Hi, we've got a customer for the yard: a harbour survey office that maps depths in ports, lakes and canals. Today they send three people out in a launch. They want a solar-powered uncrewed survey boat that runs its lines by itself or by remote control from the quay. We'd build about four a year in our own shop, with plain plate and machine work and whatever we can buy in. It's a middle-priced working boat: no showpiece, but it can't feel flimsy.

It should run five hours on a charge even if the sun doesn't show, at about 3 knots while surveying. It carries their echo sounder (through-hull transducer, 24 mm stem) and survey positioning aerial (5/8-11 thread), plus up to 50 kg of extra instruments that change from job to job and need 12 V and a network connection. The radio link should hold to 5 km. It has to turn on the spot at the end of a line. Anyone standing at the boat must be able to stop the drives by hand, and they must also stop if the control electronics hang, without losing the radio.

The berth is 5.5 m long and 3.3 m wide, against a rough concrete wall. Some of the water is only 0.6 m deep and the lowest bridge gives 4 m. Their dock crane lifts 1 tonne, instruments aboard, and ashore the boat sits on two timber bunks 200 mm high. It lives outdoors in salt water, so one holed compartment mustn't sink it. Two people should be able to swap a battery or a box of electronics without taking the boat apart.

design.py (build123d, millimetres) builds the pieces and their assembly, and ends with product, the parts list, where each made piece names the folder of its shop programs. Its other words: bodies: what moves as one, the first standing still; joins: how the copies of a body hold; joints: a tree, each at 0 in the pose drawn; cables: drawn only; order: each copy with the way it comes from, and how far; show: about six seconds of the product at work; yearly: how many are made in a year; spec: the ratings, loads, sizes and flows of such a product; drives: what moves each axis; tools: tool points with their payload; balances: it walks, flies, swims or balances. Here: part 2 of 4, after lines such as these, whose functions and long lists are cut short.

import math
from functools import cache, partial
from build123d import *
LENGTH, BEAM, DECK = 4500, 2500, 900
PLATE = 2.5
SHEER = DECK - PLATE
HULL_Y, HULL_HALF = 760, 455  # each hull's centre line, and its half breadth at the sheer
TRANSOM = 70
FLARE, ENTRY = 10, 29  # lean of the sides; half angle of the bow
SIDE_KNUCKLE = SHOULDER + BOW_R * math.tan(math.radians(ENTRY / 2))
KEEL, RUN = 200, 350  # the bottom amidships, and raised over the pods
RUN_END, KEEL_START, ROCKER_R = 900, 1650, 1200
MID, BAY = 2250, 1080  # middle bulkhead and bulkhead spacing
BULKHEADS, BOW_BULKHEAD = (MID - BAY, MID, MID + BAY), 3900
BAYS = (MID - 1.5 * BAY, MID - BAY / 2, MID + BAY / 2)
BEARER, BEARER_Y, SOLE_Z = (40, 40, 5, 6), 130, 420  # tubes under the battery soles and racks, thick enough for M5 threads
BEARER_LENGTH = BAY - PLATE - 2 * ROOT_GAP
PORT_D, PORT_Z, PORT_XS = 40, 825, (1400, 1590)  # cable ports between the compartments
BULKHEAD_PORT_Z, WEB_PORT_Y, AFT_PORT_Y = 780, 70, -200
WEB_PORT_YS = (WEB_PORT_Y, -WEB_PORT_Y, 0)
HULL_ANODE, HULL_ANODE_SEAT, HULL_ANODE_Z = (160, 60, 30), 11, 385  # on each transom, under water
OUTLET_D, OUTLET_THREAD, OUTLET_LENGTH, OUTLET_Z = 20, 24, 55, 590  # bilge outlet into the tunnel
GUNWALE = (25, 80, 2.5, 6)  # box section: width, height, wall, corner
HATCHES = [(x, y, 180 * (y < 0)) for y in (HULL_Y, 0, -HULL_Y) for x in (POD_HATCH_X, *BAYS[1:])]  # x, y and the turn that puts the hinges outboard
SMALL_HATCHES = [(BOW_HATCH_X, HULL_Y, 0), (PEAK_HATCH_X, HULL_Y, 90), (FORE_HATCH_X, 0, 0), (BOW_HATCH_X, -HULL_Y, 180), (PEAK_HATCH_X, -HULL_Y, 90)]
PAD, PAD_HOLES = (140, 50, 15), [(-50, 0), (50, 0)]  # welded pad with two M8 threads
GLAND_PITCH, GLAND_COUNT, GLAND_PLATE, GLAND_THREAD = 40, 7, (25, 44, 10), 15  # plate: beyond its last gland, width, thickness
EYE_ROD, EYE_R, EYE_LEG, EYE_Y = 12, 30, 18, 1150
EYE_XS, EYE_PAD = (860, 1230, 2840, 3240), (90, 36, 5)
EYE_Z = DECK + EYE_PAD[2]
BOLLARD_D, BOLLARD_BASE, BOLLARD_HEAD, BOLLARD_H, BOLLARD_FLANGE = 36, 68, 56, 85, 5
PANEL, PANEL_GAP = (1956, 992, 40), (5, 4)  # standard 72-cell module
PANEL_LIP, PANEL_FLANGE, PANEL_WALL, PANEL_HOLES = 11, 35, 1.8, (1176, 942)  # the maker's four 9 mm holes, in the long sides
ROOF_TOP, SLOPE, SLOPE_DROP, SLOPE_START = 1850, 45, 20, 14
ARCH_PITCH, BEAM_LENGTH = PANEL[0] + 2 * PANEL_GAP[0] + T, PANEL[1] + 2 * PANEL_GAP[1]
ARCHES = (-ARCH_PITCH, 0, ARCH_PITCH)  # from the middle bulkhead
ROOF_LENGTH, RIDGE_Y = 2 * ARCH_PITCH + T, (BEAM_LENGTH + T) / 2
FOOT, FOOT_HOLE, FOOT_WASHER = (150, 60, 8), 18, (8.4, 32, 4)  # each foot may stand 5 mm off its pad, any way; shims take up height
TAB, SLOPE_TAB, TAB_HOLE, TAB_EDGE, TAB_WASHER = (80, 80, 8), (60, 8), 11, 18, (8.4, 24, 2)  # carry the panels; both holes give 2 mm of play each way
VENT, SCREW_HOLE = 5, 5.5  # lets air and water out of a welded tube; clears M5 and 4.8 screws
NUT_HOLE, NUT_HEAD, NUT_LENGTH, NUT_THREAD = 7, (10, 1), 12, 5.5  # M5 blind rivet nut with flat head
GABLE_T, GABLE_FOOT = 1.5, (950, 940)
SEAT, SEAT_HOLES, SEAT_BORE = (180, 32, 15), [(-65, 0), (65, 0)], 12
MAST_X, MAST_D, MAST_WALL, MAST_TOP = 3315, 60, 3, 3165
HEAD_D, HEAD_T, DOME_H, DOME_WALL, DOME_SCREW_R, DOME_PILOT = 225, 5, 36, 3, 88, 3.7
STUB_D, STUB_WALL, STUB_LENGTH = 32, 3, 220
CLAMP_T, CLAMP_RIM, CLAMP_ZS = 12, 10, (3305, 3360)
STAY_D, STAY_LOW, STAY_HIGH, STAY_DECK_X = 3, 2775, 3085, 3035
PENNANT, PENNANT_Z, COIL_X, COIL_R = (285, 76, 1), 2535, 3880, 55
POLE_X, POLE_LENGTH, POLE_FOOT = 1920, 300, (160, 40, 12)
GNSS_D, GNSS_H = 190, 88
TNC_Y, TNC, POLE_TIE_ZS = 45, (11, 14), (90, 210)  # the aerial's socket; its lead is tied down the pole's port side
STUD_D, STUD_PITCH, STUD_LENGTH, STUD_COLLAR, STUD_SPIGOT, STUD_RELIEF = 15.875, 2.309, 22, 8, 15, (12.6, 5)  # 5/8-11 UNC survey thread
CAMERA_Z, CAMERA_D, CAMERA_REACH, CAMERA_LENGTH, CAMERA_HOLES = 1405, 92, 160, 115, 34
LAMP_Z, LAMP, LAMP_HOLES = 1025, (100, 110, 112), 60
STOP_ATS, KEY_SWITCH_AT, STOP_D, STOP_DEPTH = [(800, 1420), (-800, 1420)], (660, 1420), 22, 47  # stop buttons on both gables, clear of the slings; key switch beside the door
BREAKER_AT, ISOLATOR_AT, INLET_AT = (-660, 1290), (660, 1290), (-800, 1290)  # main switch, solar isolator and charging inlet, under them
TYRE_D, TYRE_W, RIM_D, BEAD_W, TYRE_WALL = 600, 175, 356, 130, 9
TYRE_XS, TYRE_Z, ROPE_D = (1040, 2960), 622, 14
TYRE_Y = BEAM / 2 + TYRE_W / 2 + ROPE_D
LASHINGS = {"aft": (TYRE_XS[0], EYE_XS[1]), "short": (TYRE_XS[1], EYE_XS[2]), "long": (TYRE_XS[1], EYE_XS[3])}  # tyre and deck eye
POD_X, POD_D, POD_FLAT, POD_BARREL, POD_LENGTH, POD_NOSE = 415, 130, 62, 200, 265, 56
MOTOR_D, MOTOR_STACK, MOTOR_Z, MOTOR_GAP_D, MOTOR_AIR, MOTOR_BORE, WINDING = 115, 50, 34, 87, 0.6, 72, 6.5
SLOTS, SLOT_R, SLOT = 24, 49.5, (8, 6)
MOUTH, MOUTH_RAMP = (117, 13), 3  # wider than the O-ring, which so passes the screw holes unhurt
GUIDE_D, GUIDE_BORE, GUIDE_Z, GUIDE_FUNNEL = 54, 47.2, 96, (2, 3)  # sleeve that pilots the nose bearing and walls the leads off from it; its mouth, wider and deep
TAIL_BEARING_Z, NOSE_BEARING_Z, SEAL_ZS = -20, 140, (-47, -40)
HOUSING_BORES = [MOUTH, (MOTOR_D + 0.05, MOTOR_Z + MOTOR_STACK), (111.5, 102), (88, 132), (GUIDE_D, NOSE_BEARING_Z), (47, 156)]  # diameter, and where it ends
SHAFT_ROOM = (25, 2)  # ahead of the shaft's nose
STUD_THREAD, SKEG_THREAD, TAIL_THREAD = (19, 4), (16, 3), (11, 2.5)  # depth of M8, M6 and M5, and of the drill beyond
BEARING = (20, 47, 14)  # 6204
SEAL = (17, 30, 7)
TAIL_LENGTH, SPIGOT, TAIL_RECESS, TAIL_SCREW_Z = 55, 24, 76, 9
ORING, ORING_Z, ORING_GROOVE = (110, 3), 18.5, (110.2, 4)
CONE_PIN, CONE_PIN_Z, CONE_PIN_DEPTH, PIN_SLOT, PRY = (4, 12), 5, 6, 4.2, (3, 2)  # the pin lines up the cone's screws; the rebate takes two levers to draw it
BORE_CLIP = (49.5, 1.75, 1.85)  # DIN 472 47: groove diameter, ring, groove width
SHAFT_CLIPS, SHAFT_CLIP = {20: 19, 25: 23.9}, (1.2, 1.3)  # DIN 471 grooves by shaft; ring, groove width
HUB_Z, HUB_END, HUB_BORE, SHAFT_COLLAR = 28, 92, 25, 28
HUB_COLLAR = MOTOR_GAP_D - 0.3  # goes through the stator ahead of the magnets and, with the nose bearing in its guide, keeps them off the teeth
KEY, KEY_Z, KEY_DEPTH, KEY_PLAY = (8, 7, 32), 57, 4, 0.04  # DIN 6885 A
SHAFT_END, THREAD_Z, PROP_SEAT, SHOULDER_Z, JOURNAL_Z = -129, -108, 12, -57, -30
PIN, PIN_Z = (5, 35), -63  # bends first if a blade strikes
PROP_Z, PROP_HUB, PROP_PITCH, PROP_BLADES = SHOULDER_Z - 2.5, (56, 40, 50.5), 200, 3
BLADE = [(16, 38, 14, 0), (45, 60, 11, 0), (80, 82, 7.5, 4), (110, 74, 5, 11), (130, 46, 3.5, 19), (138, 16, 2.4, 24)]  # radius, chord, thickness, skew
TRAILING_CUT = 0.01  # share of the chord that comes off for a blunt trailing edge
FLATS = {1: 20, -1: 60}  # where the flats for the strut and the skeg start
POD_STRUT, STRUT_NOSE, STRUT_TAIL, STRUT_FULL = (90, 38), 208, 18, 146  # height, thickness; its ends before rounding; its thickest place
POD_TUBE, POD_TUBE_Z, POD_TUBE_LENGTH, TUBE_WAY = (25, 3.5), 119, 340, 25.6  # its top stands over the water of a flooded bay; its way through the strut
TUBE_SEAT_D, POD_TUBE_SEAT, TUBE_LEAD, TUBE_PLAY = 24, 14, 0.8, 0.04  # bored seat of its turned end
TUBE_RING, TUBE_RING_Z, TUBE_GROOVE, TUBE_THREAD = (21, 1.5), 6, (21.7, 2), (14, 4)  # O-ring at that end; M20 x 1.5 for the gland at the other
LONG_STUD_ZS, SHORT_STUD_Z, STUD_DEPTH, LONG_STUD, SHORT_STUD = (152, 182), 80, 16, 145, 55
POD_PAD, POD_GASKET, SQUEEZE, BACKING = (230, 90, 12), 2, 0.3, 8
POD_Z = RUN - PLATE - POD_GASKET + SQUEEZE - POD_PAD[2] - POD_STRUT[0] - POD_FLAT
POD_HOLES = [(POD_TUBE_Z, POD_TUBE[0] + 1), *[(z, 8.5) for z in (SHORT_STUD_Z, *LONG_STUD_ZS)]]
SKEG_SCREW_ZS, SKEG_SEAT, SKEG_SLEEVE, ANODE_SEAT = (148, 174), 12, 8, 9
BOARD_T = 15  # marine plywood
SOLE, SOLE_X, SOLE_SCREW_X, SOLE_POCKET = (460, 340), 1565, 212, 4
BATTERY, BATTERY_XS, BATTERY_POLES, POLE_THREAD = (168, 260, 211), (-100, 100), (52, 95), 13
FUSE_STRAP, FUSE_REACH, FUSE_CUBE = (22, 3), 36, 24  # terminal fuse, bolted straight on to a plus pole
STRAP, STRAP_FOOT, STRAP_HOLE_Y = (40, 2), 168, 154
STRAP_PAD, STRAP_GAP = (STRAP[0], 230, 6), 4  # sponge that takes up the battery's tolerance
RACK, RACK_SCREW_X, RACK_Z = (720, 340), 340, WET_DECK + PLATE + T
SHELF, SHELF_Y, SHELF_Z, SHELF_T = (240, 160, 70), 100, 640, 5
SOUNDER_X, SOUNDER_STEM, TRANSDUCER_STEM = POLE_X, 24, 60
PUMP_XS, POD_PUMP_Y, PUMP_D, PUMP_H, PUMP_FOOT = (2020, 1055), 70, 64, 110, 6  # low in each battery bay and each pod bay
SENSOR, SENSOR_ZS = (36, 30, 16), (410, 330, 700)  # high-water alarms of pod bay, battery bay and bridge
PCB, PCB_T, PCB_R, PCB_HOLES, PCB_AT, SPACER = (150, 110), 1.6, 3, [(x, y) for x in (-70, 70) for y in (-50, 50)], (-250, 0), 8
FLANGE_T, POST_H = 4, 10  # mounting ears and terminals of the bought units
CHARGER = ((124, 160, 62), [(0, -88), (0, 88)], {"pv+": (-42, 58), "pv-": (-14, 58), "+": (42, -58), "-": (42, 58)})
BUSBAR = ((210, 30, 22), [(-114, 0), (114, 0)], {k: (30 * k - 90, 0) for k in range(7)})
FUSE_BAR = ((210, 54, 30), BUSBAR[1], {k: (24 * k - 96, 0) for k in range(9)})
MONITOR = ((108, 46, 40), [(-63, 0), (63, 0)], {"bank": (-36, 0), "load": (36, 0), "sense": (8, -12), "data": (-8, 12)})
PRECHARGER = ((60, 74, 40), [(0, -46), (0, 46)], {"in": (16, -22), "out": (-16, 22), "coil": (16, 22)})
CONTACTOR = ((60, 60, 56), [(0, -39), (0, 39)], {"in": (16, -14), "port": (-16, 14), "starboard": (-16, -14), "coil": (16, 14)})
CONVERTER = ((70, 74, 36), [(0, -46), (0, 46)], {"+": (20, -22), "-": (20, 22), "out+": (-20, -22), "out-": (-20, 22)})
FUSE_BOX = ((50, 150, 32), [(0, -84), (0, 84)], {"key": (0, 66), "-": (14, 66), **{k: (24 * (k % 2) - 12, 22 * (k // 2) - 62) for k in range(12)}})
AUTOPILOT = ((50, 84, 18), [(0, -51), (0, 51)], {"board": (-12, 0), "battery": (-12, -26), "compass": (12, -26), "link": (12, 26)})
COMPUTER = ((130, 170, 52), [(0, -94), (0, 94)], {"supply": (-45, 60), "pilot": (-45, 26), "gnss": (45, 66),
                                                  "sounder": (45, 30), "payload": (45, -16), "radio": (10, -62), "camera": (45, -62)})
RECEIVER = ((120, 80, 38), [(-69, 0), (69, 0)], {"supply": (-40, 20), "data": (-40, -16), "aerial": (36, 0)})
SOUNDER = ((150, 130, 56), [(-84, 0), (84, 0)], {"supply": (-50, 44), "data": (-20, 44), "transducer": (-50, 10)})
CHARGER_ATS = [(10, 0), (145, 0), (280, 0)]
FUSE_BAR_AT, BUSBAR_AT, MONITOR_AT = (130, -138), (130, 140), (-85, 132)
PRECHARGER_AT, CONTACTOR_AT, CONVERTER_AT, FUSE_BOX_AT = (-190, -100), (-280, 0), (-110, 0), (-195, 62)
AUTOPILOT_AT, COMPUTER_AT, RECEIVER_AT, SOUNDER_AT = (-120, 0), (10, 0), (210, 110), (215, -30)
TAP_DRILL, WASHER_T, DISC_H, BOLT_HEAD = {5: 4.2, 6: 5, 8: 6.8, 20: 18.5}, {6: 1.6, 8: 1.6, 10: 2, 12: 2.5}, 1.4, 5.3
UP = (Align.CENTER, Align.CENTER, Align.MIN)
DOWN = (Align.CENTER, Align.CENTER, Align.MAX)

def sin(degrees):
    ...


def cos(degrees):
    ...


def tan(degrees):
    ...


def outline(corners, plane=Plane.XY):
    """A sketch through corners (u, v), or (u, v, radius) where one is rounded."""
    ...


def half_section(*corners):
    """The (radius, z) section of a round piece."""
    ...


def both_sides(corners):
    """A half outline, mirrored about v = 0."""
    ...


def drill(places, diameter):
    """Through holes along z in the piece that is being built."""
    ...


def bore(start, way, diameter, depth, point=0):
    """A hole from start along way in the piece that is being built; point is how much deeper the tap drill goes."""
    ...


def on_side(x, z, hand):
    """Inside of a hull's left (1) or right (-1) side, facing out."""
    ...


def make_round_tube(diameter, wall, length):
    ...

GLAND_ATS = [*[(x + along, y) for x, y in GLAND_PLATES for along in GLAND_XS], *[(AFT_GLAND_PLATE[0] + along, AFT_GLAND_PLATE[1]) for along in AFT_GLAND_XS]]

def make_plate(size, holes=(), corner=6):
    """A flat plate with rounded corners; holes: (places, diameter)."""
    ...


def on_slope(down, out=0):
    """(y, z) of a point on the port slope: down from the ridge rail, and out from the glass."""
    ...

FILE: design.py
def make_pennant():
    length, height, thick = PENNANT
    hoist, radius = height / 5, MAST_D / 2
    fly = [(0, -hoist), (0, hoist), (0.3 * length, hoist, 200), (0.6 * length, height / 2, 120), (length, 8, 6),
           (length, -18, 6), (0.6 * length, -height / 2, 120), (0.3 * length, -hoist, 200)]
    with BuildPart() as pennant:  # its hoist is stuck round the mast
        extrude(outline(fly, Plane.XZ.offset(-radius)), -thick)
        revolve(outline([(radius, -hoist), (radius + thick, -hoist), (radius + thick, hoist), (radius, hoist)], Plane.YZ), Axis.Z, 120)
    return pennant.part


def make_pole():
    return make_round_tube(STUB_D, STUB_WALL, POLE_LENGTH)


def make_pole_foot():
    return make_plate(POLE_FOOT, [(SEAT_HOLES, 9), ([(0, 0)], SEAT_BORE)])


STUD_SPIGOT_D = STUB_D - 2 * STUB_WALL - 0.4


def make_pole_stud():
    thread, top, root, run_out = STUD_D / 2, STUD_COLLAR + STUD_LENGTH, STUD_RELIEF[0] / 2, STUD_COLLAR + STUD_RELIEF[1]
    with BuildPart() as stud:
        revolve(half_section((0, -STUD_SPIGOT), (STUD_SPIGOT_D / 2 - 1, -STUD_SPIGOT), (STUD_SPIGOT_D / 2, 1 - STUD_SPIGOT),
                             (STUD_SPIGOT_D / 2, 0), (STUB_D / 2, 0), (STUB_D / 2, STUD_COLLAR),
                             (root, STUD_COLLAR), (root, run_out), (thread, run_out), (thread, top - 1.5), (thread - 1.5, top), (0, top)), Axis.Z)
    return stud.part


def make_gnss_aerial():
    rim = GNSS_D / 2
    with BuildPart() as aerial:
        revolve(half_section((0, STUD_LENGTH + 2), (STUD_D / 2, STUD_LENGTH + 2), (STUD_D / 2, 0), (30, 0, 4), (rim - 30, 14, 30),
                             (rim, GNSS_H - 28, 6), (rim - 10, GNSS_H - 12, 20), (25, GNSS_H, 120), (0, GNSS_H)), Axis.Z)
        with Locations((0, TNC_Y, -TNC[1])):  # TNC socket
            Cylinder(TNC[0] / 2, 2 * TNC[1], align=UP)
    return aerial.part


def make_camera():
    """A bullet camera on its wall arm; it looks along z."""
    front = CAMERA_REACH + CAMERA_LENGTH
    with BuildPart() as camera:
        revolve(half_section((0, 0), (46, 0), (46, FLANGE_T), (24, FLANGE_T), (22, 30), (22, 95), (30, 100, 4), (30, 118, 6), (13, 130), (13, CAMERA_REACH),
                             (CAMERA_D / 2, CAMERA_REACH, 14), (CAMERA_D / 2, front), (CAMERA_D / 2 - 4, front),
                             (CAMERA_D / 2 - 4, front - 14), (0, front - 14)), Axis.Z)
        for side in (1, -1):
            bore((side * CAMERA_HOLES, 0, 0), (0, 0, 1), SCREW_HOLE, FLANGE_T)
    return camera.part


def make_camera_window():
    with BuildPart() as window:
        with Locations((0, 0, CAMERA_REACH + CAMERA_LENGTH - 14)):
            Cylinder(CAMERA_D / 2 - 4, 3, align=UP)
    return window.part


def make_bow_lamp():
    with BuildPart() as lamp:
        with BuildSketch():
            RectangleRounded(LAMP[0], LAMP[1], 14)
        extrude(amount=LAMP[2])
        fillet(lamp.edges().group_by(Axis.Z)[-1], 12)
        Box(2 * LAMP_HOLES + 18, 30, FLANGE_T, align=UP)
        drill([(side * LAMP_HOLES, 0) for side in (1, -1)], SCREW_HOLE)
    return lamp.part


def make_stop_button():
    with BuildPart() as button:
        revolve(half_section((0, -13), (STOP_D / 2, -13), (STOP_D / 2, 0), (14.75, 0), (14.75, 11), (9, 11), (9, 20), (20, 20), (20, 39, 9), (0, 39)), Axis.Z)
    return button.part


def make_key_switch():
    with BuildPart() as switch:  # with its key drawn out
        revolve(half_section((0, -13), (STOP_D / 2, -13), (STOP_D / 2, 0), (15, 0), (15, 9, 1.5), (9.5, 9), (9.5, 10.5), (0, 10.5)), Axis.Z)
        with Locations((0, 0, 10.5)):
            Box(2, 8, 12, mode=Mode.SUBTRACT)
    return switch.part


def make_switch_contacts():
    with BuildPart() as contacts:  # with the fixing ring
        with Locations((0, 0, -GABLE_T)):
            Cylinder(14.5, 13, align=DOWN)
        with Locations((0, 0, -14)):
            Box(29.5, 38, STOP_DEPTH - 14, align=DOWN)
        bore((0, 0, 0), (0, 0, -1), STOP_D, 13.5)
    return contacts.part


def make_panel_head(diameter, height, grip=0):
    """What stands outside the gable, on its bushing: a switch's handle with a bar of height grip, or the inlet's mouth with its cap on."""
    with BuildPart() as head:
        revolve(half_section((0, -13), (STOP_D / 2, -13), (STOP_D / 2, 0), (diameter / 2, 0), (diameter / 2, height, 3), (0, height)), Axis.Z)
        if grip:
            with BuildSketch(Plane.XY.offset(height)):
                SlotOverall(diameter - 10, 14, rotation=90)
            extrude(amount=grip)
    return head.part


def make_panel_case(unit):
    """The sealed case behind it, which screws on to the bushing; z runs inboard from the sheet."""
    (length, width, height), _, terminals = unit
    with BuildPart() as case:
        with BuildSketch():
            RectangleRounded(length, width, 5)
        extrude(amount=height)
        chamfer(case.edges().group_by(Axis.Z)[-1], 1.5)
        bore((0, 0, 0), (0, 0, 1), STOP_D, 13)
        with Locations(*[(x, y, height) for x, y in terminals.values()]):
            Cylinder(6.5, POST_H, align=UP)
    return case.part


# ---------------------------------------------------------------- Fenders and lines

def tyre_side(inset):
    """Half of the tyre's section as (radius, z, rounding), from the bead to the tread."""
    return [(RIM_D / 2, BEAD_W / 2 - inset), (RIM_D / 2 + 14, BEAD_W / 2 - inset + 1), (RIM_D / 2 + 55, TYRE_W / 2 - inset + 4, 70 - inset),
            (TYRE_D / 2 - 1.4 * inset, TYRE_W / 2 - inset - 9, 30 - inset)]


def make_tyre():
    with BuildPart() as tyre:
        revolve(half_section(*both_sides(tyre_side(0))), Axis.Z)
        revolve(half_section(*both_sides([(RIM_D / 2 - 1, BEAD_W / 2 - TYRE_WALL), *tyre_side(TYRE_WALL)[1:]])), Axis.Z, mode=Mode.SUBTRACT)
        for z in (-33, 0, 33):  # tread grooves
            revolve(half_section((TYRE_D / 2 - 5, z - 3), (TYRE_D / 2 + 1, z - 4), (TYRE_D / 2 + 1, z + 4), (TYRE_D / 2 - 5, z + 3)), Axis.Z, mode=Mode.SUBTRACT)
        bore((0, 0, 0), (0, -1, 0), 12, TYRE_D)  # drain
    return tyre.part


def lashing_line(name):
    """How far a lashing leans forward from upright, and how far its eye's crown lies from the tyre's axis."""
    tyre, eye = LASHINGS[name]
    along, up = eye - tyre, EYE_Z + EYE_LEG - TYRE_Z
    return math.degrees(math.atan2(along, up)), math.hypot(along, up) + EYE_R


def taut_loop(bends):
    """A line drawn tight round bends (u, v, radius), anticlockwise; a negative radius bends it the other way."""
    def on(bend, heading):
        return Vector(bend[0] + bend[2] * math.sin(heading), bend[1] - bend[2] * math.cos(heading))
    pairs = list(zip(bends, bends[1:] + bends[:1]))
    headings = [math.atan2(b[1] - a[1], b[0] - a[0]) - math.asin((b[2] - a[2]) / math.dist(a[:2], b[:2])) for a, b in pairs]
    with BuildLine() as loop:
        for (a, b), heading, onward in zip(pairs, headings, headings[1:] + headings[:1]):
            run = Line(on(a, heading), on(b, heading))
            TangentArc(run @ 1, on(b, onward), tangent=run % 1)
    return loop.wire()


def make_lashing(name, turns):
    """Turns of rope through tyre and deck eye, in a plane through the tyre's axis: x outboard, y toward the eye."""
    lean, crown = lashing_line(name)
    rope, eye = ROPE_D / 2, EYE_Y - TYRE_Y
    wrap, spread = rope + EYE_ROD / 2 + turns - 1, (turns - 1) * (rope - 1)
    edge = (DECK - TYRE_Z + rope + spread * abs(sin(lean))) / cos(lean)
    bead, flank, shoulder = (BEAD_W / 2 - 2, RIM_D / 2 + 2, rope + 2), (TYRE_W / 2 - 70, RIM_D / 2 + 66, rope + 70), (TYRE_W / 2 - 33, TYRE_D / 2 - 30, rope + 30)
    path = taut_loop([(-bead[0], *bead[1:]), bead, flank, shoulder, (eye, crown, wrap), (BEAM / 2 - TYRE_Y - 3, edge - 10, -10), (-flank[0], *flank[1:])])
    with BuildSketch(Plane((0, RIM_D / 2 - rope, 0), x_dir=(0, 0, 1), z_dir=(1, 0, 0))) as strands:
        with GridLocations(ROPE_D - 2, 0, turns, 1):
            Circle(rope)
    with BuildPart() as lashing:
        sweep(strands.sketch, path)
        with Locations((eye + 42, crown + 6, 0)):
            Sphere(ROPE_D + 3 * turns)  # the knot
    return lashing.part


def make_aft_lashing():
    return make_lashing("aft", 2)


def make_short_lashing():
    return make_lashing("short", 2)


def make_long_lashing():
    return make_lashing("long", 1)


def make_mooring_coil():
    rope, first = ROPE_D / 2, BOLLARD_D / 2 + ROPE_D / 2
    with BuildPart() as coil:  # turns of the mooring line on a bollard
        with BuildSketch(Plane.XZ):
            with Locations(*[(first + layer * (ROPE_D - 2), BOLLARD_FLANGE + 13 + turn * (ROPE_D - 2))
                             for layer, count in enumerate((3, 4, 3)) for turn in range(count)]):
                Circle(rope)
            Polygon(*[(first + across, BOLLARD_FLANGE + 13 + up) for across, up in ((0, 0), (24, 0), (24, 24), (12, 36), (0, 24))], align=None)
        revolve(axis=Axis.Z)
    return coil.part


# ---------------------------------------------------------------- Pods

def radial(turn, radius, z):
    return radius * cos(turn), radius * sin(turn), z


TAIL_SCREW_TURNS = (45, 135, 225, 315)
PIN_SLOT_END = CONE_PIN_Z + CONE_PIN[0] / 2 + 0.5
NOSE_R = ((POD_LENGTH - POD_BARREL) ** 2 + ((POD_D - POD_NOSE) / 2) ** 2) / (POD_D - POD_NOSE)


def make_pod_housing():
    with BuildPart() as housing:
        with BuildSketch(Plane.XZ):
            with BuildLine():
                Polyline((POD_NOSE / 2, POD_LENGTH), (0, POD_LENGTH), (0, 0), (POD_D / 2, 0), (POD_D / 2, POD_BARREL))
                RadiusArc((POD_D / 2, POD_BARREL), (POD_NOSE / 2, POD_LENGTH), -NOSE_R)
            make_face()
        revolve(axis=Axis.Z)
        for diameter, end in HOUSING_BORES:
            bore((0, 0, 0), (0, 0, 1), diameter, end)
        for (diameter, _), mouth in ((MOUTH, 0), (HOUSING_BORES[-1], HOUSING_BORES[-2][1])):  # lead-ins for tail cone and bearing
            with Locations((0, 0, mouth)):
                Cone(diameter / 2 + 0.6, diameter / 2, 1.5, align=UP, mode=Mode.SUBTRACT)
        with Locations((0, 0, MOUTH[1])):  # and for the O-ring
            Cone(MOUTH[0] / 2, HOUSING_BORES[1][0] / 2, MOUTH_RAMP, align=UP, mode=Mode.SUBTRACT)
        bore((0, 0, 0), (0, 0, 1), SHAFT_ROOM[0], HOUSING_BORES[-1][1] + SHAFT_ROOM[1])
        bore((0, 0, POD_LENGTH), (0, 0, -1), 8, *STUD_THREAD)  # M8 for the anode
        for side, start in FLATS.items():
            with Locations((0, side * (POD_FLAT + 10), start)):
                Box(POD_D, 20, POD_LENGTH, align=UP, mode=Mode.SUBTRACT)
        bore((0, POD_FLAT, POD_TUBE_Z), (0, -1, 0), TUBE_SEAT_D, POD_TUBE_SEAT)
        with Locations(Plane((0, POD_FLAT, POD_TUBE_Z), z_dir=(0, -1, 0))):  # lead-in for the tube's O-ring
            Cone(TUBE_SEAT_D / 2 + TUBE_LEAD, TUBE_SEAT_D / 2, TUBE_LEAD, align=UP, mode=Mode.SUBTRACT)
        with BuildSketch(Plane((0, MOUTH[0] / 2 - 1, 0), x_dir=(0, 0, 1), z_dir=(0, 1, 0))):  # for the cone's pin
            SlotOverall(2 * PIN_SLOT_END, PIN_SLOT)
        extrude(amount=POD_D, mode=Mode.SUBTRACT)
        bore((0, POD_FLAT, POD_TUBE_Z), (0, -1, 0), POD_TUBE[0] - 2 * POD_TUBE[1], POD_FLAT - 25)
        for z in LONG_STUD_ZS:
            bore((0, POD_FLAT, z), (0, -1, 0), 8, *STUD_THREAD)  # M8
        for z in SKEG_SCREW_ZS:
            bore((0, -POD_FLAT, z), (0, 1, 0), 6, *SKEG_THREAD)  # M6
        for turn in TAIL_SCREW_TURNS:
            with Locations(Plane(radial(turn, POD_D / 2, TAIL_SCREW_Z), z_dir=radial(turn, 1, 0))):
                CounterSinkHole(2.75, 5.6, 10, 90)
    return housing.part


GUIDE_OUTLINE = [(GUIDE_BORE / 2 + GUIDE_FUNNEL[0], GUIDE_Z), (GUIDE_D / 2 - 0.03, GUIDE_Z), (GUIDE_D / 2 - 0.03, NOSE_BEARING_Z - 0.5),
                 (GUIDE_D / 2 - 0.53, NOSE_BEARING_Z), (GUIDE_BORE / 2, NOSE_BEARING_Z), (GUIDE_BORE / 2, GUIDE_Z + GUIDE_FUNNEL[1])]


def make_bearing_guide():
    with BuildPart() as guide:
        revolve(half_section(*GUIDE_OUTLINE), Axis.Z)
    return guide.part


TAIL_D, TAIL_LAND = PROP_HUB[0], 6
TAIL_R = ((TAIL_LENGTH - TAIL_LAND) ** 2 + ((POD_D - TAIL_D) / 2) ** 2) / (POD_D - TAIL_D)
SPIGOT_D, CLIP_Z = MOTOR_D - 0.1, TAIL_BEARING_Z + BEARING[2]
REGISTER_D, REGISTER = MOUTH[0] - 0.06, MOUTH[1] - 0.5  # centres the cone in the housing
TAIL_BORES = [(TAIL_RECESS, 0), (BEARING[1], TAIL_BEARING_Z), (39, JOURNAL_Z - 2), (SEAL[1], SEAL_ZS[0])]  # from the inside
TAIL_EXIT = SEAL[0] + 2


def make_tail_cone():
    with BuildPart() as tail:
        with BuildSketch(Plane.XZ):
            with BuildLine():
                Polyline((TAIL_D / 2, -TAIL_LENGTH), (0, -TAIL_LENGTH), (0, SPIGOT), (SPIGOT_D / 2 - 0.8, SPIGOT), (SPIGOT_D / 2, SPIGOT - 0.8),
                         (SPIGOT_D / 2, REGISTER + 1), (REGISTER_D / 2, REGISTER), (REGISTER_D / 2, 0),
                         (POD_D / 2 - PRY[0], 0), (POD_D / 2 - PRY[0], -PRY[1]), (POD_D / 2, -PRY[1]), (POD_D / 2, -TAIL_LAND))
                RadiusArc((POD_D / 2, -TAIL_LAND), (TAIL_D / 2, -TAIL_LENGTH), 1.6 * TAIL_R)
            make_face()
            with Locations((ORING_GROOVE[0] / 2, ORING_Z)):
                Rectangle(10, ORING_GROOVE[1], align=(Align.MIN, Align.CENTER), mode=Mode.SUBTRACT)
        revolve(axis=Axis.Z)
        for diameter, floor in TAIL_BORES:
            bore((0, 0, floor), (0, 0, 1), diameter, SPIGOT - floor)
        for (diameter, _), mouth in ((TAIL_BORES[1], 0), (TAIL_BORES[3], TAIL_BORES[2][1])):  # lead-ins for bearing and seals
            with Locations((0, 0, mouth)):
                Cone(diameter / 2, diameter / 2 + 0.6, 1.5, align=DOWN, mode=Mode.SUBTRACT)
        bore((0, 0, CLIP_Z), (0, 0, 1), BORE_CLIP[0], BORE_CLIP[2])
        drill([(0, 0)], TAIL_EXIT)
        for turn in TAIL_SCREW_TURNS:
            bore(radial(turn, REGISTER_D / 2, TAIL_SCREW_Z), radial(turn, -1, 0), 5, *TAIL_THREAD)  # M5
        bore((0, REGISTER_D / 2, CONE_PIN_Z), (0, -1, 0), CONE_PIN[0], CONE_PIN_DEPTH + 1)
    return tail.part


SHAFT_NOSE, JOURNAL_D, RELIEF_D = NOSE_BEARING_Z + BEARING[2], BEARING[0] + 0.01, 7.7
SHAFT_STEPS = [(10, SHAFT_END, THREAD_Z), (PROP_SEAT, THREAD_Z, SHOULDER_Z), (SEAL[0], SHOULDER_Z, JOURNAL_Z), (JOURNAL_D, JOURNAL_Z, CLIP_Z),
               (SHAFT_COLLAR, CLIP_Z, HUB_Z), (HUB_BORE - 0.02, HUB_Z, NOSE_BEARING_Z), (JOURNAL_D, NOSE_BEARING_Z, SHAFT_NOSE)]  # diameter, from, to
SHAFT_GROOVES = [(RELIEF_D, THREAD_Z - 3, 3), (SHAFT_CLIPS[20], TAIL_BEARING_Z - SHAFT_CLIP[1], SHAFT_CLIP[1]), (SHAFT_CLIPS[25], HUB_END, SHAFT_CLIP[1])]  # diameter, from, width
SHAFT_LEAD = 0.8


def make_propeller_shaft():
    corners = [(0, SHAFT_END)]
    for diameter, start, end in SHAFT_STEPS:  # each step has a lead-in on the end that things are pushed over
        radius, aft = diameter / 2, start < CLIP_Z
        if diameter == SHAFT_COLLAR:
            corners += [(radius, start), (radius, end)]
        else:
            corners += [(radius - SHAFT_LEAD, start), (radius, start + SHAFT_LEAD),
                        (radius, end)] if aft else [(radius, start), (radius, end - SHAFT_LEAD), (radius - SHAFT_LEAD, end)]
    with BuildPart() as shaft:
        revolve(half_section(*corners, (0, SHAFT_NOSE)), Axis.Z)
        for diameter, start, width in SHAFT_GROOVES:
            revolve(half_section((diameter / 2, start), (20, start), (20, start + width), (diameter / 2, start + width)), Axis.Z, mode=Mode.SUBTRACT)
        with BuildSketch(Plane((0, HUB_BORE / 2 - KEY_DEPTH, KEY_Z), x_dir=(0, 0, 1), z_dir=(0, 1, 0))):
            SlotOverall(KEY[2], KEY[0])
        extrude(amount=KEY[1], mode=Mode.SUBTRACT)
        bore((0, -PROP_SEAT, PIN_Z), (0, 1, 0), PIN[0], 2 * PROP_SEAT)
    return shaft.part


ROTOR_Z, ROTOR_SEAT, KEYWAY_TO = MOTOR_Z - 2, MOTOR_BORE - 0.04, HUB_BORE / 2 + 3.3
ROTOR_END, HUB_LEAD = MOTOR_Z + MOTOR_STACK + 2, 1.5


def make_rotor_hub():
    with BuildPart() as hub:
        revolve(half_section((HUB_BORE / 2 + 0.5, HUB_Z), (ROTOR_SEAT / 2 - 0.8, HUB_Z), (ROTOR_SEAT / 2, HUB_Z + 0.8), (ROTOR_SEAT / 2, ROTOR_END),
                             (HUB_COLLAR / 2, ROTOR_END), (HUB_COLLAR / 2, HUB_END - HUB_LEAD), (HUB_COLLAR / 2 - HUB_LEAD, HUB_END),
                             (HUB_BORE / 2 + 0.3, HUB_END), (HUB_BORE / 2, HUB_END - 0.3), (HUB_BORE / 2, HUB_Z + 0.5)), Axis.Z)
        with Locations((0, KEYWAY_TO / 2, HUB_Z)):
            Box(KEY[0] + KEY_PLAY, KEYWAY_TO, HUB_END, align=UP, mode=Mode.SUBTRACT)
    return hub.part


def make_ring(inner, outer, height, z=0):
    with BuildPart() as ring:
        revolve(half_section((inner / 2, z), (outer / 2, z), (outer / 2, z + height), (inner / 2, z + height)), Axis.Z)
    return ring.part


def make_stator():
    with BuildPart() as stator:
        Cylinder(MOTOR_D / 2, MOTOR_STACK, align=UP)
        drill([(0, 0)], MOTOR_GAP_D)
        with PolarLocations(SLOT_R, SLOTS):
            Box(*SLOT, MOTOR_STACK, align=UP, mode=Mode.SUBTRACT)
        with PolarLocations(MOTOR_GAP_D / 2, SLOTS):
            Box(6, 1.2, MOTOR_STACK, align=UP, mode=Mode.SUBTRACT)  # slot mouths
    return stator.part


def make_winding():
    inner, outer = MOTOR_GAP_D / 2 + 1.3, MOTOR_D / 2 - 2.8
    with BuildPart() as winding:
        for face, way in ((0, -1), (MOTOR_STACK, 1)):  # end turns
            revolve(half_section((inner, face), (outer, face), (outer, face + way * WINDING, 2), (inner, face + way * WINDING, 2)), Axis.Z)
        with PolarLocations(SLOT_R, SLOTS):
            Box(*SLOT, MOTOR_STACK, align=UP)
    return winding.part


def make_hall_board():
    with BuildPart() as board:
        revolve(half_section((MOTOR_GAP_D / 2 + 1, 0), (MOTOR_D / 2 - 5, 0), (MOTOR_D / 2 - 5, 1.2), (MOTOR_GAP_D / 2 + 1, 1.2)), Axis.Z, 55)
    return board.part


def make_rotor():
    outer = MOTOR_GAP_D / 2 - MOTOR_AIR
    with BuildPart() as rotor:
        Cylinder(outer, MOTOR_STACK + 4, align=UP)
        drill([(0, 0)], MOTOR_BORE)
        with PolarLocations(outer, 28):
            Box(7, 0.5, MOTOR_STACK + 4, align=UP, mode=Mode.SUBTRACT)  # between the magnets
    return rotor.part


def make_bearing_inner_ring():
    return make_ring(BEARING[0], 28.6, BEARING[2])


def make_bearing_outer_ring():
    with BuildPart() as ring:  # with its balls and seals
        inner, race, outer, width = 14.35, 20, BEARING[1] / 2, BEARING[2]
        revolve(half_section((inner, 0.3), (race, 0.3), (race, 0), (outer, 0), (outer, width), (race, width), (race, width - 0.3), (inner, width - 0.3)), Axis.Z)
    return ring.part


def make_shaft_seal():
    shaft, room, width = SEAL[0] / 2, (SEAL[1] - SEAL[0]) / 2, SEAL[2]
    case = [(0.93, 0), (1, 0.1), (1, 0.9), (0.93, 1), (0.76, 1), (0.72, 0.95), (0.72, 0.28)]
    lip = [(0.3, 0.28), (0.25, 0.42), (0.4, 0.6), (0.4, 0.8), (0.3, 0.95), (0.23, 0.95), (0, 0.72), (0.2, 0.28), (0.22, 0)]
    with BuildPart() as seal:
        revolve(half_section(*[(shaft + a * room, b * width) for a, b in case], *[(shaft + a * width, b * width) for a, b in lip]), Axis.Z)
    return seal.part


def make_o_ring(inner, cord):
    with BuildPart() as ring:
        Torus((inner + cord) / 2, cord / 2)
    return ring.part


def make_circlip(groove, width, thick, gap):
    """A negative width lies inside the groove's diameter, in a bore."""
    with BuildPart() as clip:
        with BuildSketch():
            Circle(groove / 2 + max(width, 0))
            Circle(groove / 2 + min(width, 0), mode=Mode.SUBTRACT)
            Rectangle(gap, groove, align=(Align.CENTER, Align.MAX), mode=Mode.SUBTRACT)
            across, reach = gap / 2 + 0.8 * abs(width), groove / 2 + 0.8 * width
            with Locations(*[(side * across, -math.sqrt(reach ** 2 - across ** 2)) for side in (1, -1)]):  # lugs for the pliers
                Circle(0.7 * abs(width))
                Circle(0.33 * abs(width), mode=Mode.SUBTRACT)
        extrude(amount=thick)
    return clip.part


def make_key():
    with BuildPart() as key:
        with BuildSketch():
            SlotOverall(KEY[2], KEY[0])
        extrude(amount=KEY[1])
    return key.part


def make_pin(diameter, length):
    with BuildPart() as pin:
        Cylinder(diameter / 2, length, align=UP)
        chamfer(pin.edges().filter_by(GeomType.CIRCLE), diameter / 10)
    return pin.part


def make_disc_spring():
    with BuildPart() as disc:  # drawn half flattened by the nut
        revolve(half_section((10, 0), (10, 1.1), (5.1, DISC_H), (5.1, DISC_H - 1.1)), Axis.Z)
    return disc.part


def make_right_propeller():
    """Drawn from the hub's forward face."""
    fore, aft, length = PROP_HUB
    with BuildPart() as blade:
        for radius, chord, thickness, skew in BLADE:
            pitch = math.degrees(math.atan2(PROP_PITCH, 2 * math.pi * radius))
            with BuildSketch(Plane((radius, -skew * cos(pitch), -length / 2 - skew * sin(pitch)), x_dir=(0, cos(pitch), sin(pitch)), z_dir=(1, 0, 0))):
                Ellipse(chord / 2, thickness / 2)
                split(bisect_by=Plane.YZ.offset((TRAILING_CUT - 0.5) * chord))
        loft()
    with BuildPart() as propeller:
        revolve(half_section((0, 0), (fore / 2, 0), (fore / 2, -0.7 * length, 30), (aft / 2, -length), (0, -length)), Axis.Z)
        with PolarLocations(0, PROP_BLADES, start_angle=7):
            add(blade.part)
        drill([(0, 0)], PROP_SEAT + 0.3)
        Box(PIN[0] + 0.3, PIN[1] + 1, PROP_Z - PIN_Z + PIN[0] / 2 + 0.3, align=DOWN, mode=Mode.SUBTRACT)  # for the drive pin
    return propeller.part


def make_left_propeller():
    with BuildPart() as propeller:
        mirror(make_right_propeller(), Plane.YZ)
    return propeller.part


def strut_section():
    """Streamlined; x runs forward, as the pod's z."""
    half = POD_STRUT[1] / 2
    with BuildSketch() as section:
        with BuildLine():
            for side in (1, -1):
                TangentArc((STRUT_FULL, side * half), (STRUT_NOSE, 0), tangent=(1, 0))
                TangentArc((STRUT_FULL, side * half), (STRUT_TAIL, 0), tangent=(-1, 0))
        make_face()
        fillet(section.vertices().sort_by(Axis.X)[-1], 9)
        fillet(section.vertices().sort_by(Axis.X)[0], 2.5)
    return section.sketch

def make_pod_strut():
    section = strut_section()
    with BuildPart() as strut:
        extrude(section, POD_STRUT[0], dir=(0, 0, 1))
        drill([(POD_TUBE_Z, 0)], TUBE_WAY)
        drill([(z, 0) for z in LONG_STUD_ZS], 8.5)
        bore((SHORT_STUD_Z, 0, POD_STRUT[0]), (0, 0, -1), 8, *STUD_THREAD)  # M8
    return strut.part


def make_pod_plate(thickness, corner):
    return make_plate((*POD_PAD[:2], thickness), [([(z - POD_TUBE_Z, 0)], diameter) for z, diameter in POD_HOLES], corner)


def make_pod_pad():
    return make_pod_plate(POD_PAD[2], 40)


def make_pod_gasket():
    return make_pod_plate(POD_GASKET, 40)


def make_backing_plate():
    return make_pod_plate(BACKING, 10)


TUBE_END_D, TUBE_END = TUBE_SEAT_D - TUBE_PLAY, POD_TUBE_SEAT + 1


def make_support_tube():
    outer, inner, end = POD_TUBE[0] / 2, POD_TUBE[0] / 2 - POD_TUBE[1], TUBE_END_D / 2
    root, low, high = TUBE_GROOVE[0] / 2, TUBE_RING_Z - TUBE_GROOVE[1] / 2, TUBE_RING_Z + TUBE_GROOVE[1] / 2
    with BuildPart() as tube:
        revolve(half_section((inner, 0), (end - TUBE_LEAD, 0), (end, TUBE_LEAD), (end, low), (root, low), (root, high), (end, high),
                             (end, TUBE_END), (outer, TUBE_END), (outer, POD_TUBE_LENGTH), (inner, POD_TUBE_LENGTH)), Axis.Z)
        bore((0, 0, POD_TUBE_LENGTH), (0, 0, -1), 20, *TUBE_THREAD)  # M20 x 1.5
    return tube.part


TUBE_LEADS, TUBE_GLAND_THREAD, TUBE_GLAND_H = [(3, -3), (-3, -3), (-3, 3), (3, 3)], 10, 28


def make_tube_gland():
    with BuildPart() as gland:  # its insert seals each of the motor's four leads
        revolve(half_section((0, -TUBE_GLAND_THREAD), (10, -TUBE_GLAND_THREAD), (10, 8), (12.5, 8), (12.5, TUBE_GLAND_H, 5), (0, TUBE_GLAND_H)), Axis.Z)
        extrude(hexagon(24), 5)
        drill(TUBE_LEADS, 4.5)
    return gland.part


SKEG = [(0, 132, 134, 26), (14, 130, 132, 25), (60, 92, 104, 14), (POD_Z - POD_FLAT, 30, 52, 7)]  # depth, middle, chord, thickness


def make_skeg():
    """x runs forward, as the pod's z; it hangs from z = 0."""
    with BuildPart() as skeg:
        for depth, middle, chord, thickness in SKEG:
            with BuildSketch(Plane((middle, 0, -depth))):
                Ellipse(chord / 2, thickness / 2)
        loft()
        for z in SKEG_SCREW_ZS:
            bore((z, 0, 0), (0, 0, -1), SKEG_SLEEVE + 0.3, SKEG_SEAT)
            bore((z, 0, -SKEG_SEAT), (0, 0, -1), 12.6, POD_Z)
    return skeg.part


def make_anode():
    with BuildPart() as anode:
        revolve(half_section((4.5, 0), (POD_NOSE / 2, 0), (16, 16, 12), (7.5, 20), (7.5, ANODE_SEAT), (4.5, ANODE_SEAT)), Axis.Z)
    return anode.part


# ---------------------------------------------------------------- Power and control

def unit_screws(*units):
    return [(at[0] + x, at[1] + y) for unit, at in units for x, y in unit[1]]


POWER_UNITS = [*[(CHARGER, at) for at in CHARGER_ATS], (FUSE_BAR, FUSE_BAR_AT), (BUSBAR, BUSBAR_AT), (MONITOR, MONITOR_AT), (PRECHARGER, PRECHARGER_AT),
               (CONTACTOR, CONTACTOR_AT), (CONVERTER, CONVERTER_AT), (FUSE_BOX, FUSE_BOX_AT)]
CONTROL_UNITS = [(AUTOPILOT, AUTOPILOT_AT), (COMPUTER, COMPUTER_AT), (RECEIVER, RECEIVER_AT), (SOUNDER, SOUNDER_AT)]
RACK_SCREWS = [(end * RACK_SCREW_X, side * BEARER_Y) for end in (1, -1) for side in (1, -1)]
SOLE_SCREWS = [(end * SOLE_SCREW_X, side * BEARER_Y) for end in (1, -1) for side in (1, -1)]
STRAP_SCREWS = [(x, side * STRAP_HOLE_Y) for x in BATTERY_XS for side in (1, -1)]
PCB_SCREWS = [(PCB_AT[0] + x, PCB_AT[1] + y) for x, y in PCB_HOLES]
WOOD_PILOT, SMALL_PILOT, BOARD_CORNER = 3.3, 2, 15


def make_power_rack():
    return make_plate((*RACK, BOARD_T), [(RACK_SCREWS, SCREW_HOLE), (unit_screws(*POWER_UNITS), WOOD_PILOT)], BOARD_CORNER)


def make_control_rack():
    return make_plate((*RACK, BOARD_T), [(RACK_SCREWS, SCREW_HOLE), (unit_screws(*CONTROL_UNITS), WOOD_PILOT), (PCB_SCREWS, SMALL_PILOT)], BOARD_CORNER)


POCKET, POCKET_R = (BATTERY[0] + 1, BATTERY[1] + 1), 8


def make_battery_sole():
    board = make_plate((*SOLE, BOARD_T), [(SOLE_SCREWS, SCREW_HOLE), (STRAP_SCREWS, WOOD_PILOT)], BOARD_CORNER)
    with BuildPart() as sole:
        add(board)
        with BuildSketch(Plane.XY.offset(BOARD_T)):
            with Locations(*[(x, 0) for x in BATTERY_XS]):
                RectangleRounded(*POCKET, POCKET_R)
        extrude(amount=-SOLE_POCKET, mode=Mode.SUBTRACT)
    return sole.part


def make_battery():
    with BuildPart() as battery:
        with BuildSketch():
            RectangleRounded(*BATTERY[:2], POCKET_R)
        extrude(amount=BATTERY[2])
        chamfer(battery.edges().group_by(Axis.Z)[-1], 4)
        with Locations(*[(BATTERY_POLES[0], side * BATTERY_POLES[1], BATTERY[2]) for side in (1, -1)]):
            Cylinder(10, POST_H, align=UP)
        for side in (1, -1):
            bore((BATTERY_POLES[0], side * BATTERY_POLES[1], BATTERY[2] + POST_H), (0, 0, -1), 8, POLE_THREAD)  # M8
    return battery.part


def make_terminal_fuse():
    with BuildPart() as fuse:
        with BuildSketch():
            with Locations((0, -FUSE_REACH / 2)):
                SlotCenterToCenter(FUSE_REACH, FUSE_STRAP[0], rotation=90)
            Circle(4.25, mode=Mode.SUBTRACT)
        extrude(amount=FUSE_STRAP[1])
        with Locations((0, -FUSE_REACH, 0)):
            Box(FUSE_CUBE, FUSE_CUBE, FUSE_CUBE, align=UP)
            Cylinder(5.5, FUSE_CUBE + POST_H, align=UP)
    return fuse.part


def make_battery_strap():
    width, thick = STRAP
    inner, top, bend = BATTERY[1] / 2 + 1, BATTERY[2] - SOLE_POCKET + STRAP_GAP, 1.5 * thick
    under = [(STRAP_FOOT, 0), (inner, 0, bend + thick), (inner, top, bend)]
    over = [(STRAP_FOOT, thick), (inner + thick, thick, bend), (inner + thick, top + thick, bend + thick)]
    flip = lambda corners: [(-y, *rest) for y, *rest in reversed(corners)]
    with BuildPart() as strap:
        extrude(outline([*under, *flip(under), *reversed(flip(over)), *reversed(over)], Plane.YZ), width / 2, both=True)
        drill([(0, side * STRAP_HOLE_Y) for side in (1, -1)], SCREW_HOLE)
    return strap.part


def make_strap_pad():
    return make_plate(STRAP_PAD, corner=3)


def make_unit(unit, corner=5, fins=0, post=5.5):
    """A bought case with two screw ears, and its terminals on top."""
    (length, width, height), holes, terminals = unit
    with BuildPart() as case:
        with BuildSketch():
            RectangleRounded(length, width, corner)
        extrude(amount=height)
        chamfer(case.edges().group_by(Axis.Z)[-1], 1.5)
        for k in range(fins):  # cooling ribs round the case
            with BuildSketch(Plane.XY.offset(FLANGE_T + 6 + 7 * k)):
                Rectangle(length + 2, width + 2)
                Rectangle(length - 12, width - 12, mode=Mode.SUBTRACT)
            extrude(amount=4, mode=Mode.SUBTRACT)
        with BuildSketch():
            SlotCenterPoint((0, 0), holes[0], 16)
            with Locations(*holes):
                Circle(SCREW_HOLE / 2, mode=Mode.SUBTRACT)
        extrude(amount=FLANGE_T)
        with Locations(*[(x, y, height) for x, y in terminals.values()]):
            Cylinder(post, POST_H, align=UP)
    return case.part


def make_interface_board():
    return make_plate((*PCB, PCB_T), [(PCB_HOLES, 3.2)], PCB_R)


def make_transducer():
    with BuildPart() as transducer:  # its flange lies under the plank, at z = 0
        revolve(half_section((0, -24), (32, -24, 8), (45, 0), (SOUNDER_STEM / 2, 0), (SOUNDER_STEM / 2, TRANSDUCER_STEM), (0, TRANSDUCER_STEM)), Axis.Z)
    return transducer.part


def make_bilge_pump():
    with BuildPart() as pump:  # with its float switch inside the strainer
        with BuildSketch():
            SlotOverall(PAD[0] - 10, 40)
            with Locations(*PAD_HOLES):
                Circle(4.5, mode=Mode.SUBTRACT)
        extrude(amount=PUMP_FOOT)
        revolve(half_section((0, 0), (PUMP_D / 2, 0), (PUMP_D / 2, 36), (PUMP_D / 2 - 4, 40), (PUMP_D / 2 - 4, PUMP_H - 20, 6),
                             (OUTLET_D / 2, PUMP_H - 20), (OUTLET_D / 2, PUMP_H), (0, PUMP_H)), Axis.Z)
        with Locations((0, 0, 12)):
            with PolarLocations(PUMP_D / 2, 12):
                Box(6, 4, 18, align=UP, mode=Mode.SUBTRACT)  # strainer slots
    return pump.part


def make_water_sensor():
    with BuildPart() as sensor:  # stuck to a wall; its leads leave toward y, its two probes point the other way
        with BuildSketch():
            RectangleRounded(*SENSOR[:2], 4)
        extrude(amount=SENSOR[2])
        with Locations(*[Plane((side * 8, -SENSOR[1] / 2, SENSOR[2] / 2), z_dir=(0, -1, 0)) for side in (1, -1)]):
            Cylinder(2, 8, align=UP)
    return sensor.part


def make_grommet():
    with BuildPart() as grommet:
        hole, lip = PORT_D / 2, 2.2
        revolve(half_section((hole - 4, lip), (hole + 4, lip, 1), (hole + 4, 0), (hole, 0), (hole, -PLATE), (hole + 2, -PLATE),
                             (hole + 0.5, -PLATE - lip), (hole - 4, -PLATE - lip)), Axis.Z)
    return grommet.part


def hexagon(flats, z=0):
    with BuildSketch(Plane.XY.offset(z)) as sketch:
        RegularPolygon(flats / 2, 6, major_radius=False)
    return sketch.sketch


GLAND_H = 25


def make_gland():
    with BuildPart() as gland:  # drawn with its seal open
        revolve(half_section((0, -GLAND_THREAD), (8, -GLAND_THREAD), (8, 7), (10.5, 7), (10.5, GLAND_H, 5), (0, GLAND_H)), Axis.Z)
        extrude(hexagon(19), 4)
        drill([(0, 0)], 10.4)
    return gland.part


def make_capped_fitting(below, height):
    """A breather or a socket with its cap on, in an M16 thread."""
    with BuildPart() as fitting:
        revolve(half_section((0, -below), (8, -below), (8, 5), (9.5, 5), (9.5, height, 3), (0, height)), Axis.Z)
        extrude(hexagon(19), 4)
    return fitting.part


# ---------------------------------------------------------------- Standard fasteners

SOCKET = {5: 3, 6: 5, 8: 6}


def make_screw(d, length, head, socket=0):
    """head: its section from the bearing face up, as (radius, z)."""
    with BuildPart() as screw:
        revolve(half_section((0, -length), (d / 2 - 0.6, -length), (d / 2, 0.6 - length), *head, (0, head[-1][1])), Axis.Z)
        if socket:
            extrude(hexagon(socket, head[-1][1]), -0.4 * d, mode=Mode.SUBTRACT)
    return screw.part


def make_cap_screw(d, length):
    head = {6: 10, 8: 13}[d] / 2
    return make_screw(d, length, [(d / 2, 0), (head, 0), (head, 0.9 * d), (head - 0.1 * d, d)], SOCKET[d])


def make_button_screw(d, length):
    head, height = {5: (4.75, 2.75), 6: (5.25, 3.3)}[d]
    return make_screw(d, length, [(d / 2, 0), (head, 0), (head, 0.5), (0.8 * head, 0.65 * height), (0.45 * head, height)], d - 2)


def make_countersunk_screw(length):
    return make_screw(5, length, [(2.5, -3.1), (5.6, 0)], SOCKET[5])


def make_set_screw(d, length):
    return make_screw(d, length, [(d / 2, 0)], d / 2)


def make_stud(length):
    return make_screw(8, length, [(4, 0)])


def make_tapping_screw(d, length):
    head, height = 0.95 * d, 0.8 * d
    with BuildPart() as screw:
        revolve(half_section((0, -length), (0.1 * d, -length), (d / 2, 0.8 * d - length), (d / 2, 0), (head, 0),
                             (head, 0.55 * height), (0.65 * head, height), (0, height)), Axis.Z)
        with Locations((0, 0, height)):
            with PolarLocations(0, 2, angular_range=180):
                Box(d, 0.2 * d, height, mode=Mode.SUBTRACT)
    return screw.part


def make_rivet_nut():
    (head, height), neck_end = NUT_HEAD, NUT_THREAD - NUT_LENGTH
    with BuildPart() as nut:  # swollen to its hole; the collar that folds behind the wall is left off
        revolve(half_section((2.8, height), (head / 2, height), (head / 2, 0), (NUT_HOLE / 2, 0),
                             (NUT_HOLE / 2, 0.4 - NUT_LENGTH), (NUT_HOLE / 2 - 0.4, -NUT_LENGTH),
                             (2.5, -NUT_LENGTH), (2.5, neck_end), (2.8, neck_end)), Axis.Z)
    return nut.part


def make_hex_bolt(length):
    with BuildPart() as bolt:
        add(make_stud(length))
        extrude(hexagon(13), BOLT_HEAD)
    return bolt.part


def make_flange_nut():
    with BuildPart() as nut:
        revolve(half_section((0, 0), (8.95, 0), (8.95, 1.2), (6, 2.4), (0, 2.4)), Axis.Z)
        extrude(hexagon(13), 8)
        drill([(0, 0)], 8)
    return nut.part


def make_wing_screw(length):
    shank = make_screw(5, length, [(2.5, 0), (5.5, 0), (4.5, 6.5)])
    with BuildPart() as screw:
        add(shank)
        for side in (1, -1):
            extrude(outline([(side * 3, 1), (side * 14, 6, 3), (side * 12, 14, 3), (side * 3, 6)], Plane.XZ), 1.4, both=True)
    return screw.part


def make_nut(d, flats, height, collar=0):
    with BuildPart() as nut:
        extrude(hexagon(flats), height)
        if collar:  # holds the nylon ring
            with Locations((0, 0, height)):
                Cone(0.47 * flats, 0.4 * flats, collar, align=UP)
        drill([(0, 0)], d)
    return nut.part


# ---------------------------------------------------------------- Where each copy stands; port comes before starboard

SIDES = (1, -1)
X, Y, Z, DOWNWARD, AFT = (1, 0, 0), (0, 1, 0), (0, 0, 1), (0, 0, -1), (-1, 0, 0)
FLIP = Rot(180, 0, 0)


def frame(origin, x=X, z=Z):
    return Plane(origin, x_dir=x, z_dir=z).location


def each(frames, *places):
    """Every place in every frame; a place is a point or a location."""
    return [outer * (place if isinstance(place, Location) else Pos(*place)) for outer in frames for place in places]


def athwart(x, y=0):
    """A plate drawn as (y, z) stands across the boat, from x forward."""
    return frame((x, y, 0), Y, X)


def on_edge(origin, thick, way=1):
    """A bar drawn as (x, z) runs along the boat; it stands on its edge (way 1) or hangs from it (-1)."""
    return frame(origin, X, (0, -way, 0)) * Pos(0, 0, -thick / 2)


def lifted(points, z):
    return [(x, y, z) for x, y in points]


HULLS = [Pos(0, side * HULL_Y, 0) for side in SIDES]
INNER = [(hull, -side) for hull, side in zip(HULLS, SIDES)]
GUNWALE_Z, BEARER_START = SHEER - GUNWALE[1] / 2, -BEARER_LENGTH / 2
HATCH_ATS, SMALL_HATCH_ATS = [[Pos(x, y, DECK) * Rot(0, 0, turn) for x, y, turn in hatches] for hatches in (HATCHES, SMALL_HATCHES)]
POSTS = [Pos(MID + arch, side * RIDGE_Y, DECK) for side in SIDES for arch in ARCHES]
FOOT_SEATS = each(POSTS, *lifted(PAD_HOLES, PAD[2] + FOOT[2]))
PLANK_FALL = (RUN - KEEL) / (KEEL_START - RUN_END)
PUMPS = [hull * place for hull, hand in INNER for place in (
    Pos(PUMP_XS[0], 0, KEEL), frame((PUMP_XS[1], hand * POD_PUMP_Y, RUN - (PUMP_XS[1] - RUN_END) * PLANK_FALL), (0, hand, 0), (PLANK_FALL, 0, 1)))]
ANODE_PADS = each(HULLS, frame((TRANSOM - PLATE, 0, HULL_ANODE_Z), Y, AFT))
SENSORS = [*each(HULLS, frame((BULKHEADS[0] - PLATE / 2, 0, SENSOR_ZS[0]), (0, -1, 0), AFT), athwart(BULKHEADS[0] + PLATE / 2) * Pos(0, SENSOR_ZS[1], 0)),
           athwart(BULKHEADS[0] + PLATE / 2) * Pos(0, SENSOR_ZS[2], 0)]
GLANDS = [Pos(x, y, DECK + GLAND_PLATE[2]) for x, y in GLAND_ATS]
PAYLOAD_WAY = 2 * GLAND_COUNT - 1
SIDE_PORTS = [hull * on_side(x, PORT_Z, hand).offset(PLATE).location for hull, hand in INNER for x in PORT_XS]
BULKHEAD_PORTS = each([athwart(BULKHEADS[0] + PLATE / 2, side * HULL_Y) for side in SIDES], (0, BULKHEAD_PORT_Z, 0))
WEB_PORTS = each([athwart(MID + PLATE / 2)], *[(y, PORT_Z, 0) for y in WEB_PORT_YS])
AFT_PORT = athwart(BULKHEADS[0] + PLATE / 2) * Pos(AFT_PORT_Y, PORT_Z, 0)
OUTLETS = [hull * on_side(x, OUTLET_Z, hand).offset(PLATE).location for hull, hand in INNER for x in PUMP_XS]

ROOF_AFT, ROOF_FORE = MID - ROOF_LENGTH / 2, MID + ROOF_LENGTH / 2
SLOPE_Y, SLOPE_Z = on_slope(SLOPE_START + BEAM_LENGTH / 2)
SLOPES = [frame((MID, side * SLOPE_Y, SLOPE_Z), (side, 0, 0), (0, side * sin(SLOPE), cos(SLOPE))) for side in SIDES]  # y runs down the slope
ROOF_FACES = [Pos(MID, 0, ROOF_TOP), *SLOPES]
ENDS = each(ROOF_FACES, Rot(0, 0, 180), Rot(0, 0, 0))  # each half of each face, with x away from the middle arch
PANELS = each(ENDS, (ARCH_PITCH / 2, 0, 0))
PANEL_BOLTS = each(PANELS, *[(end * PANEL_HOLES[0] / 2, side * PANEL_HOLES[1] / 2, -PANEL[2]) for side in SIDES for end in SIDES])
TAB_XS, TAB_Y = [(half * ARCH_PITCH + end * PANEL_HOLES[0]) / 2 for half in SIDES for end in SIDES], (PANEL_HOLES[1] + TAB[1]) / 2 - TAB_EDGE
TAB_EDGES = [ROOF_FACES[0], ROOF_FACES[0] * Rot(0, 0, 180), *SLOPES]  # y runs out to the port and starboard ridge rail, and eave rail
STAND_OFF = NUT_HEAD[1] + GABLE_T  # each sheet lies on its rivet nuts' heads
AFT_FACE, FORE_FACE = frame((ROOF_AFT - STAND_OFF, 0, 0), (0, -1, 0), AFT), athwart(ROOF_FORE + STAND_OFF)  # outside of the gables
KEY_SWITCH, MAIN_SWITCH, SOLAR_SWITCH, CHARGING = [AFT_FACE * Pos(-y, z, 0) for y, z in (KEY_SWITCH_AT, BREAKER_AT, ISOLATOR_AT, INLET_AT)]
STOPS = [face * Pos(hand * y, z, 0) for face, hand in ((AFT_FACE, -1), (FORE_FACE, 1)) for y, z in STOP_ATS]  # aft port, aft starboard, fore port, fore starboard
BEHIND = Pos(0, 0, -GABLE_T) * Rot(0, 180, 0)

MAST, POLE = Pos(MAST_X, -RIDGE_Y, 0), Pos(POLE_X, RIDGE_Y, ROOF_TOP + SEAT[2])
STEP_AT, MASTHEAD = MAST * Pos(0, 0, ROOF_TOP + SEAT[2]), MAST * Pos(0, 0, MAST_TOP + HEAD_T)
CLAMPS = each([MAST], *[(0, 0, z) for z in CLAMP_ZS])
POLE_TOP = POLE * Pos(0, 0, POLE_FOOT[2] + POLE_LENGTH)
STAY_FEET = [(MID + ARCH_PITCH, -RIDGE_Y, ROOF_TOP), (MID, -RIDGE_Y, ROOF_TOP), (MID, RIDGE_Y, ROOF_TOP),
             (MID + ARCH_PITCH, RIDGE_Y, ROOF_TOP), (STAY_DECK_X, 35 - BEAM / 2, EYE_Z)]
STAY_HEADS = (STAY_LOW, STAY_LOW, STAY_LOW, STAY_HIGH, STAY_LOW)
STAY_TURNS = [math.degrees(math.atan2(y + RIDGE_Y, x - MAST_X)) for x, y, _ in STAY_FEET]
MAST_LUGS = [MAST * Rot(0, 0, turn) * frame((MAST_D / 2, 0, z), X, Y) for turn, z in zip(STAY_TURNS, STAY_HEADS)]
FOOT_LUGS = [Pos(*foot) * Rot(0, 0, turn) * frame((0, 0, 0), Z, Y) for foot, turn in zip(STAY_FEET[:-1], STAY_TURNS)]
EYES = [*[Pos(x, side * EYE_Y, EYE_Z) for side in SIDES for x in EYE_XS], Pos(*STAY_FEET[-1])]

PODS = [frame((POD_X, side * HULL_Y, POD_Z), Y, X) for side in SIDES]
POD_TOPS = each(HULLS, (POD_X, 0, POD_Z + POD_FLAT))
POD_PAD_Z, POD_NUT_Z = POD_STRUT[0], RUN + BACKING - POD_Z - POD_FLAT
BEARINGS = each(PODS, (0, 0, TAIL_BEARING_Z), (0, 0, NOSE_BEARING_Z))
PROP_ENDS = each(PODS, Pos(0, 0, PROP_Z - PROP_HUB[2]) * FLIP)
SKEGS = each(HULLS, (POD_X, 0, POD_Z - POD_FLAT))
SKEG_SEATS = each(SKEGS, *[Pos(z, 0, -SKEG_SEAT) * FLIP for z in SKEG_SCREW_ZS])

SOLES = [hull * Pos(SOLE_X, 0, SOLE_Z) * Rot(0, 0, turn) for hull, turn in zip(HULLS, (0, 180))]
BATTERIES = each(SOLES, *[Pos(x, 0, BOARD_T - SOLE_POCKET) * Rot(0, 0, turn) for x, turn in zip(BATTERY_XS, (0, 180))])
POWER, CONTROL = [Pos(bay, 0, RACK_Z + BOARD_T) for bay in BAYS[1:]]  # the tops of the racks
POLES = each(BATTERIES, *[(BATTERY_POLES[0], sign * BATTERY_POLES[1], BATTERY[2] + POST_H) for sign in SIDES])  # plus, then minus
FUSED_POLES = (2, 6)  # the plus of each hull's pair
SHELVES = [hull * Pos(BULKHEADS[0] - PLATE / 2, side * SHELF_Y, SHELF_Z) for hull, side in zip(HULLS, SIDES)]
BOARD = CONTROL * Pos(*PCB_AT, SPACER)


def lug_place(x, side):
    """On the deck, along the top of an inner side."""
    spread = tan(ENTRY) / cos(FLARE) * (x > SIDE_KNUCKLE)
    y = HULL_Y - HULL_HALF - PLATE / 2 + (x - SIDE_KNUCKLE) * spread
    return Pos(x, side * y, DECK) * Rot(0, 0, side * math.degrees(math.atan(spread))) * Rot(90, 0, 0)


def lashing_places(name):
    lean = lashing_line(name)[0]
    return [frame((LASHINGS[name][0], side * TYRE_Y, TYRE_Z), (0, side, 0), (side * cos(lean), 0, -side * sin(lean))) for side in SIDES]


AT = {
    "Port keel plank": HULLS[:1], "Starboard keel plank": HULLS[1:], "Left strake": HULLS, "Right strake": HULLS, "Stem": HULLS, "Transom": HULLS,
    "Port outer side": HULLS[:1], "Port inner side": HULLS[:1], "Starboard inner side": HULLS[1:], "Starboard outer side": HULLS[1:],
